**Background**
A maker of indoor power converters has no room for cooling beside its IGBTs. The nearest cold plate is on the far side of a busbar passage. The firm needs a passive heat sink that takes heat from the transistors at one end and gives it to the cold plate at the other.

**Goals**
- Carry 200 W continuously from four TO-247 transistors, 50 W each, with the unit lying level.
- Keep the face under the transistors at or below 75 °C with the cold plate at 50 °C.
- Offer a flat field of at least 45 x 45 mm for the transistors, whose tabs are 16 x 21 mm. The field may sit anywhere on the transistor end.
- Allow replacement with hand tools, without opening the coolant circuit.
- Works cost of 45 euros or less at 2,000 units a year.

**Constraints**
- At most 225 mm long, 70 mm wide and 15 mm thick; at most 350 g.
- At least 70 mm between the two contact ends, to clear the passage.
- The converter supplies two seats in one plane within 0.05 mm, and a clamp of 1,000 N at each end. The unit's seating faces must be flat, and lie in one plane, within 0.05 mm.
- The converter supplies insulating pads under the transistors. All metal of the unit must be earthed through the metal clamp at the cold plate, with no separate lead.
- No coolant line in the transistor bay.
- Cabinet air is 15 to 45 °C, dry and indoors.

The maker is a general engineering subcontractor with sheet metal, turning, milling, welding, soldering and assembly. It buys castings, mouldings, extrusions, plating, fasteners and catalogue thermal parts from regular suppliers.

**Design reasoning**

## What 200 W and 25 K demand

The cold plate is at 50 °C and the transistor face may reach 75 °C. That leaves 25 K for everything between them, including the grease at the cold plate. The heat must also cross at least 70 mm of passage.

The mechanical load is the clamp. Shared by four transistors, 1,000 N gives 250 N on each 16 x 21 mm tab, or 0.74 MPa.

## Crossing the passage

I size the solid bars at the brief's limits: a section of 70 x 15 mm and the shortest span of 70 mm.

| Option | Drop across the span at 200 W | Mass of the span | Result |
|---|---|---|---|
| Solid aluminium bar, 200 W/m·K | 200 x 0.070 / (200 x 0.00105) = 67 K | 200 g | Too hot |
| Solid copper bar, 390 W/m·K | 200 x 0.070 / (390 x 0.00105) = 34 K | 660 g | Too hot and too heavy |
| Pumped liquid loop | Small | Not sized | Brings a coolant line into the bay |
| Water heat pipes | About 4 K | 150 g for six whole pipes | Chosen |

The pipe figure assumes 0.12 K/W for each pipe, at 200 / 6 = 33 W.

Water suits a cabinet that stays above freezing. The unit lies level, so gravity doesn't return the water. A sintered copper wick inside each pipe does.

## Six pipes from the catalogue

I rate an 8 mm pipe at a mean of 40 W when level. Five would carry exactly 200 W with nothing spare. Six carry 240 W. If one leaks, the other five are at their rating on average.

The cost aim favours a stock size, so I take 8 x 200 mm straight pipes. A pitch of 9.8 mm leaves 1.8 mm between pipes and fits all six into a block 60 mm wide.

Both ends of a pipe are closed and do little work: 7 mm at the tail and 13 mm at the fill end. The fill end goes to the cold plate, where stray gas collects outside the working length.

## One block for both ends

Each end needs a flat body round the pipes. Two choices matter.

- **One piece or two halves.** Clamped halves are easy to machine, but they make 8,000 pieces a year instead of 4,000 and need screws. A one-piece block with through bores has neither drawback.
- **Copper or aluminium.** The block holds 22.5 cm³ of metal. Two in copper weigh about 400 g, so with 150 g of pipes the unit would pass 550 g. In aluminium 6063-T6 the pair weighs about 120 g.

The fill end sets the block's length. I want about 46 mm of joint there. Adding 13 mm of closed end, 1.5 mm of recess and a 0.5 mm chamfer gives 61 mm. The same block at the transistor end gives 52 mm of joint, enough to lie under the 45 mm field. One part number then serves both ends.

With 200 mm pipes set 1.5 mm inside at each end, the unit is 203 mm long and the bare span is 81 mm. The pipe length varies by 1 mm, so the fill tips lie 0.5 to 2.5 mm inside. The blocks take any knock on the ends, not the pipe seals.

At 12 mm thick, the block has 1.9 mm of metal over each bore. Either broad face can be the contact face.

## Getting solder into a hidden gap

Thermal epoxy at 1 W/m·K would need no plating. Its drop in the transistor block would be 33 x 0.00009 / (1 x π x 0.008 x 0.052) = 2.3 K, and 2.6 K in the other. That takes about half of the temperature margin, so I solder.

Bare aluminium doesn't take solder. Anodising wouldn't either, and it would insulate the block from its earthed clamp. Electroless nickel solves both. A 10 µm coat brings the 8.2 mm bore to 8.18 mm, leaving 0.09 mm of gap round an 8 mm pipe.

Paste wiped on the pipes would be scraped off as they slide in. The parts therefore go together dry, and each bore has two opposite grooves, 2 mm wide and 1.6 mm deep, for a paste needle. With the pipe in place they hold about 6 mm² of paste. Half of that is metal: 3 mm² for a gap of 1.9 mm². The grooves are open at both ends, so flux can escape and be washed out.

Their angle matters:

- Pointing at the broad face, they would leave 6 - 5.7 = 0.3 mm of metal.
- Pointing along the row, they would break through the 1.6 mm web into the next bore.
- At 50° to the row, they leave 1.4 mm under the broad face and 2.6 mm to the next bore.

The pipes must stay below 250 °C. Tin-bismuth melts at 138 °C and flows well at 170 °C. A tin-silver-copper solder peaks near 240 °C and leaves almost no margin.

## Clamp load on thin metal

I ignore the pipe's support and treat the metal over a bore as a strip 8.2 mm wide, 1.4 mm thick at the groove. Bending is 0.74 x 8.2² / 8 = 6.2 N·mm per mm, and 6.2 / (1.4² / 6) = 19 MPa. One tab always covers at least one 1.6 mm web, at worst with its long side along the bore: 250 / (1.6 x 21) = 7.4 MPa. The clamp foot on the other block isn't specified. If it were as small as one tab, the full 1,000 N would bend the strip to 4 x 19 = 76 MPa. The alloy yields at about 170 MPa or more.

## Materials and processes

| Piece | Count | Material | Process | What it asks of the shape |
|---|---|---|---|---|
| Block | 2 | Aluminium 6063-T6, satin nickel | Sawn from a six-hole extrusion, skimmed, drilled, reamed, tumbled, plated | One section throughout, no bosses, open bores that drain |
| Heat pipe | 6 | Copper, with sintered wick and water | Bought, 8 x 200 mm | Straight, stock size |
| Joint | 12 | Tin-bismuth | Paste by needle, then reflow | Even gap, open grooves |

At 4,000 blocks a year there are 48,000 grooves. Cutting them one by one would spoil the cost aim; an extrusion die makes them with the section. The bores are still reamed, because the solder gap needs their size.

## Order of assembly

1. Lay the first block on a flat fixture, against a thin comb that reaches 1.5 mm into its bores.
2. Push in the six pipes, tails first, up to the comb.
3. Slide the second block over the fill ends, up to an 81 mm spacer, and clamp both blocks flat.
4. Fill the grooves with paste from the outer ends.
5. Reflow at 170 °C and cool in the fixture.
6. Wash out the flux, dry, and gauge the faces on a surface plate.

## Check against the brief

| Target | Verdict |
|---|---|
| 200 W, level | To be tested. Rated at 240 W, but see the first weak spot |
| Face at 75 °C or less | To be tested. Estimate 66 °C: about 4 K in each block, 4 K in the pipes, under 1 K in solder and 2.5 K in grease |
| 45 x 45 mm field | Met: 60.6 x 59.6 mm flat inside the broken edges |
| Replacement | Coolant circuit stays closed: met, as the unit has no coolant joint. It lifts off once the clamps and transistors are removed; the buyer has yet to confirm that hand tools free those |
| 45 euros | Not costed. Served by one block for both ends, the extrusion and stock pipes. Supplier prices and shop times must be added up before release |
| 225 x 70 x 15 mm | Met: 203 x 60 x 12 mm |
| 350 g | Met: about 270 g, plus some 15 g of solder |
| 70 mm between ends | Met: 81 mm |
| 1,000 N clamps | Met: 19 MPa at the thinnest metal under the tabs, and 76 MPa under a clamp foot of one tab's size, against a yield of about 170 MPa |
| Flat and in one plane within 0.05 mm | To be tested on each unit. Blocks are milled flat within 0.02 mm |
| Earthed through the clamp | Met: nickel, solder and 6 x π x 7.7 x 0.3 = 44 mm² of copper conduct |
| No coolant line in the bay | Met: each pipe holds only its own sealed water |
| 15 to 45 °C air | To be tested at a cold start at 15 °C, where the vapour is thin. The water stays above freezing |

Weak spots still open:

- **Uneven load.** The pipes directly under the transistors carry an estimated 42 W at 200 W. Dry-out is expected near 60 W, but could be as low as 40 W. It must be measured before release. If it comes at 42 W or less, the unit needs pipes with a stronger wick.
- **Soft pipes.** With one block held, 30 N across the far end of the other gives 30 x 142 / 81 = 53 MPa, where 81 mm³ is the section modulus of six tubes. Soft copper yields near 60 MPa. Each block needs its own seat, and the unit must not be lifted by one end against resistance. The fitting instructions have to say so.
- **Dead ends.** The outer 8.5 mm of the transistor block has no full-diameter pipe under it. The transistor field belongs nearer the passage.
- **Hidden joints.** Voids can't be seen. The first units are X-rayed, and each unit's temperature drop is tested.

design.py (build123d, millimetres) builds the pieces and their assembly, and ends with product, the parts list, where each made piece names the folder of its shop programs. Its other words: joins: how the copies of a body hold; order: each copy with the way it comes from, and how far; stands: false if it is held, hung or bolted down; mounted: what a wall, door or bench holds; part_of: the larger machine; yearly: how many are made in a year; spec: the ratings, loads, sizes and flows of such a product; tools: tool points with their payload.

FILE: design.py
"""Heat pipe IGBT heat sink: six copper heat pipes soldered through two nickel-plated aluminium blocks."""
from build123d import *


# Heat pipes: sealed copper and water units with a sintered wick
PIPE_COUNT = 6
PIPE_PITCH = 9.8
PIPE_D = 8
PIPE_LENGTH = 200  # catalogue length, +-1
PIPE_WALL = 0.3
WICK = 0.6
TAIL_LENGTH = 7  # blunt end, swaged and welded shut
TAIL_WELD_D = 3
FILL_LENGTH = 13  # taper and sealed neck together
TAPER_LENGTH = 6
NECK_D = 4  # pinched flat and welded, drawn round
TAIL_IN = 1.5  # the blocks shield both seals: the fill tips lie as far in, and 0.5 in on the longest pipe
PIPE_WATTS = 40  # mean load when level, of about 60 at dry-out

# Blocks: one part serves as evaporator (left) and condenser (right)
BLOCK_LENGTH = 61
BLOCK_WIDTH = 60
BLOCK_THICKNESS = 12  # +-0.02; both broad faces flat within 0.02 and Ra 1.6
SPAN = 81  # bare pipe between the blocks
EDGE_BREAK = 0.2
BORE_D = 8.2  # H7; 8.18 after plating, for 0.09 of solder round a catalogue 8 mm heat pipe
MOUTH_CHAMFER = 0.5  # at the inner end, where it leads the pipe in

# Two opposite grooves along each bore take the solder paste and vent its flux at both ends. They hold 6 mm2 of
# paste, half of it metal, for a gap of 1.9 mm2 (2.6 round the thinnest pipe)
GROOVE_WIDTH = 2
GROOVE_DEPTH = 1.6
GROOVE_ANGLE = 50  # from the row of bores, where the metal is thickest

PIPE_OFFSETS = [(i - (PIPE_COUNT - 1) / 2) * PIPE_PITCH for i in range(PIPE_COUNT)]
BLOCK_X = (SPAN + BLOCK_LENGTH) / 2
TAIL_X = -SPAN / 2 - BLOCK_LENGTH + TAIL_IN
MIDDLE_Z = BLOCK_WIDTH / 2


def make_block():
    """Centred, bores along X, inner end toward +X. Either broad face takes the transistors or the cold plate."""
    centres = [(offset, 0) for offset in PIPE_OFFSETS]
    with BuildPart() as block:
        with BuildSketch(Plane.YZ):
            Rectangle(BLOCK_WIDTH, BLOCK_THICKNESS)
            with Locations(centres):
                Circle(BORE_D / 2, mode=Mode.SUBTRACT)
        extrude(amount=BLOCK_LENGTH / 2, both=True)
        chamfer(block.faces().filter_by(Axis.Z).edges(), EDGE_BREAK)
        chamfer(block.edges().filter_by(GeomType.CIRCLE).group_by(Axis.X)[-1], MOUTH_CHAMFER)

        # Paste grooves
        with BuildSketch(Plane.YZ):
            with Locations(centres):
                SlotOverall(BORE_D + 2 * GROOVE_DEPTH, GROOVE_WIDTH, rotation=GROOVE_ANGLE)
        extrude(amount=BLOCK_LENGTH / 2, both=True, mode=Mode.SUBTRACT)
    return block.part


def make_heat_pipe():
    """Along X, from the tail at the origin to the fill tip."""
    radius, weld, neck = PIPE_D / 2, TAIL_WELD_D / 2, NECK_D / 2
    shoulder = PIPE_LENGTH - FILL_LENGTH
    with BuildPart() as pipe:
        with BuildSketch():
            with BuildLine():
                tube = Polyline((TAIL_LENGTH, radius), (shoulder, radius),
                                (shoulder + TAPER_LENGTH, neck), (PIPE_LENGTH - neck, neck))
                RadiusArc(tube @ 1, (PIPE_LENGTH, 0), neck)
                Line((PIPE_LENGTH, 0), (0, 0))
                bead = RadiusArc((0, 0), (weld, weld), weld)
                TangentArc(tube @ 0, bead @ 1, tangent=(-1, 0))
            make_face()
        revolve(axis=Axis.X)

        # Vapour core; wall and wick are one layer and the closures solid
        with BuildSketch(Plane.YZ.offset(TAIL_LENGTH)):
            Circle(radius - PIPE_WALL - WICK)
        extrude(amount=shoulder - TAIL_LENGTH, mode=Mode.SUBTRACT)
    return pipe.part


if __name__ == "__main__":
    block = make_block()
    heat_pipe = make_heat_pipe()
    assembly = Compound(children=[
        Location((-BLOCK_X, 0, MIDDLE_Z), (-90, 0, 0)) * block,  # Block-1
        Location((BLOCK_X, 0, MIDDLE_Z), (-90, 180, 0)) * block,  # Block-2
        *[Location((TAIL_X, 0, MIDDLE_Z + offset)) * heat_pipe for offset in PIPE_OFFSETS],  # Heat pipe
    ])

BLOCKS = ["Block-1", "Block-2"]
PIPES = [f"Heat pipe-{i + 1}" for i in range(PIPE_COUNT)]

product = {
    "name": "Heat pipe IGBT heat sink",
    "yearly": 2000,
    "pieces": {
        "Block": {"folder": "block", "material": "aluminium 6063-T6", "finish": "satin nickel"},
        "Heat pipe": {"bought": f"heat pipe {PIPE_D} x {PIPE_LENGTH}", "material": "copper",
                      "finish": "copper", "grams": 25},
    },
    # Blocks and pipes go together dry and are clamped on a flat fixture, whose spacer sets SPAN and whose thin stop
    # comb sets TAIL_IN. A needle then fills each groove with tin-bismuth paste from the block's outer end. At 170 C
    # the gaps draw the solder out of the grooves. The unit cools in the fixture, and the flux is washed out.
    # The solder is not drawn
    "joins": [[pipe, end, "solder"] for end in BLOCKS for pipe in PIPES],
    "order": [
        {"put": ["Block-1"]},
        {"put": PIPES, "from": [1, 0, 0], "travel": BLOCK_LENGTH + 5},
        {"put": ["Block-2"], "from": [1, 0, 0], "travel": BLOCK_LENGTH + 5},
    ],
    # Each soldered unit is gauged: the faces of its two blocks lie in one plane within 0.05
    # The converter's clamps press insulated transistors on Block-1, and Block-2 on its earthed cold plate.
    # The soft pipes are no bracket: each block needs its own seat, the two in one plane within 0.05
    "part_of": "power converter",
    "stands": False,
    "mounted": BLOCKS,
    "spec": {
        "size": [SPAN + 2 * BLOCK_LENGTH, BLOCK_THICKNESS, BLOCK_WIDTH],
        "grams": 270,
        "watts_lost": PIPE_COUNT * PIPE_WATTS,  # lost by the transistors and only carried here
        "cooling": "heat pipes to a cold plate",
        "mates": [  # plain flat faces, with no standard hole pattern
            ["Block-1", "TO-247 clamp face", [-BLOCK_X, -BLOCK_THICKNESS / 2, MIDDLE_Z], [0, -1, 0]],
            ["Block-2", "cold plate face", [BLOCK_X, BLOCK_THICKNESS / 2, MIDDLE_Z], [0, 1, 0]],
        ],
        # It lifts off once both clamps and the transistors are removed
        "swap": {"pull": [0, -1, 0], "grip": "Block-2", "live": False, "tools": True},
        # Each clamp squeezes its block against the seat behind it
        "loads": [{"on": end, "newtons": 1000, "way": [0, 1, 0]} for end in BLOCKS],
    },
}
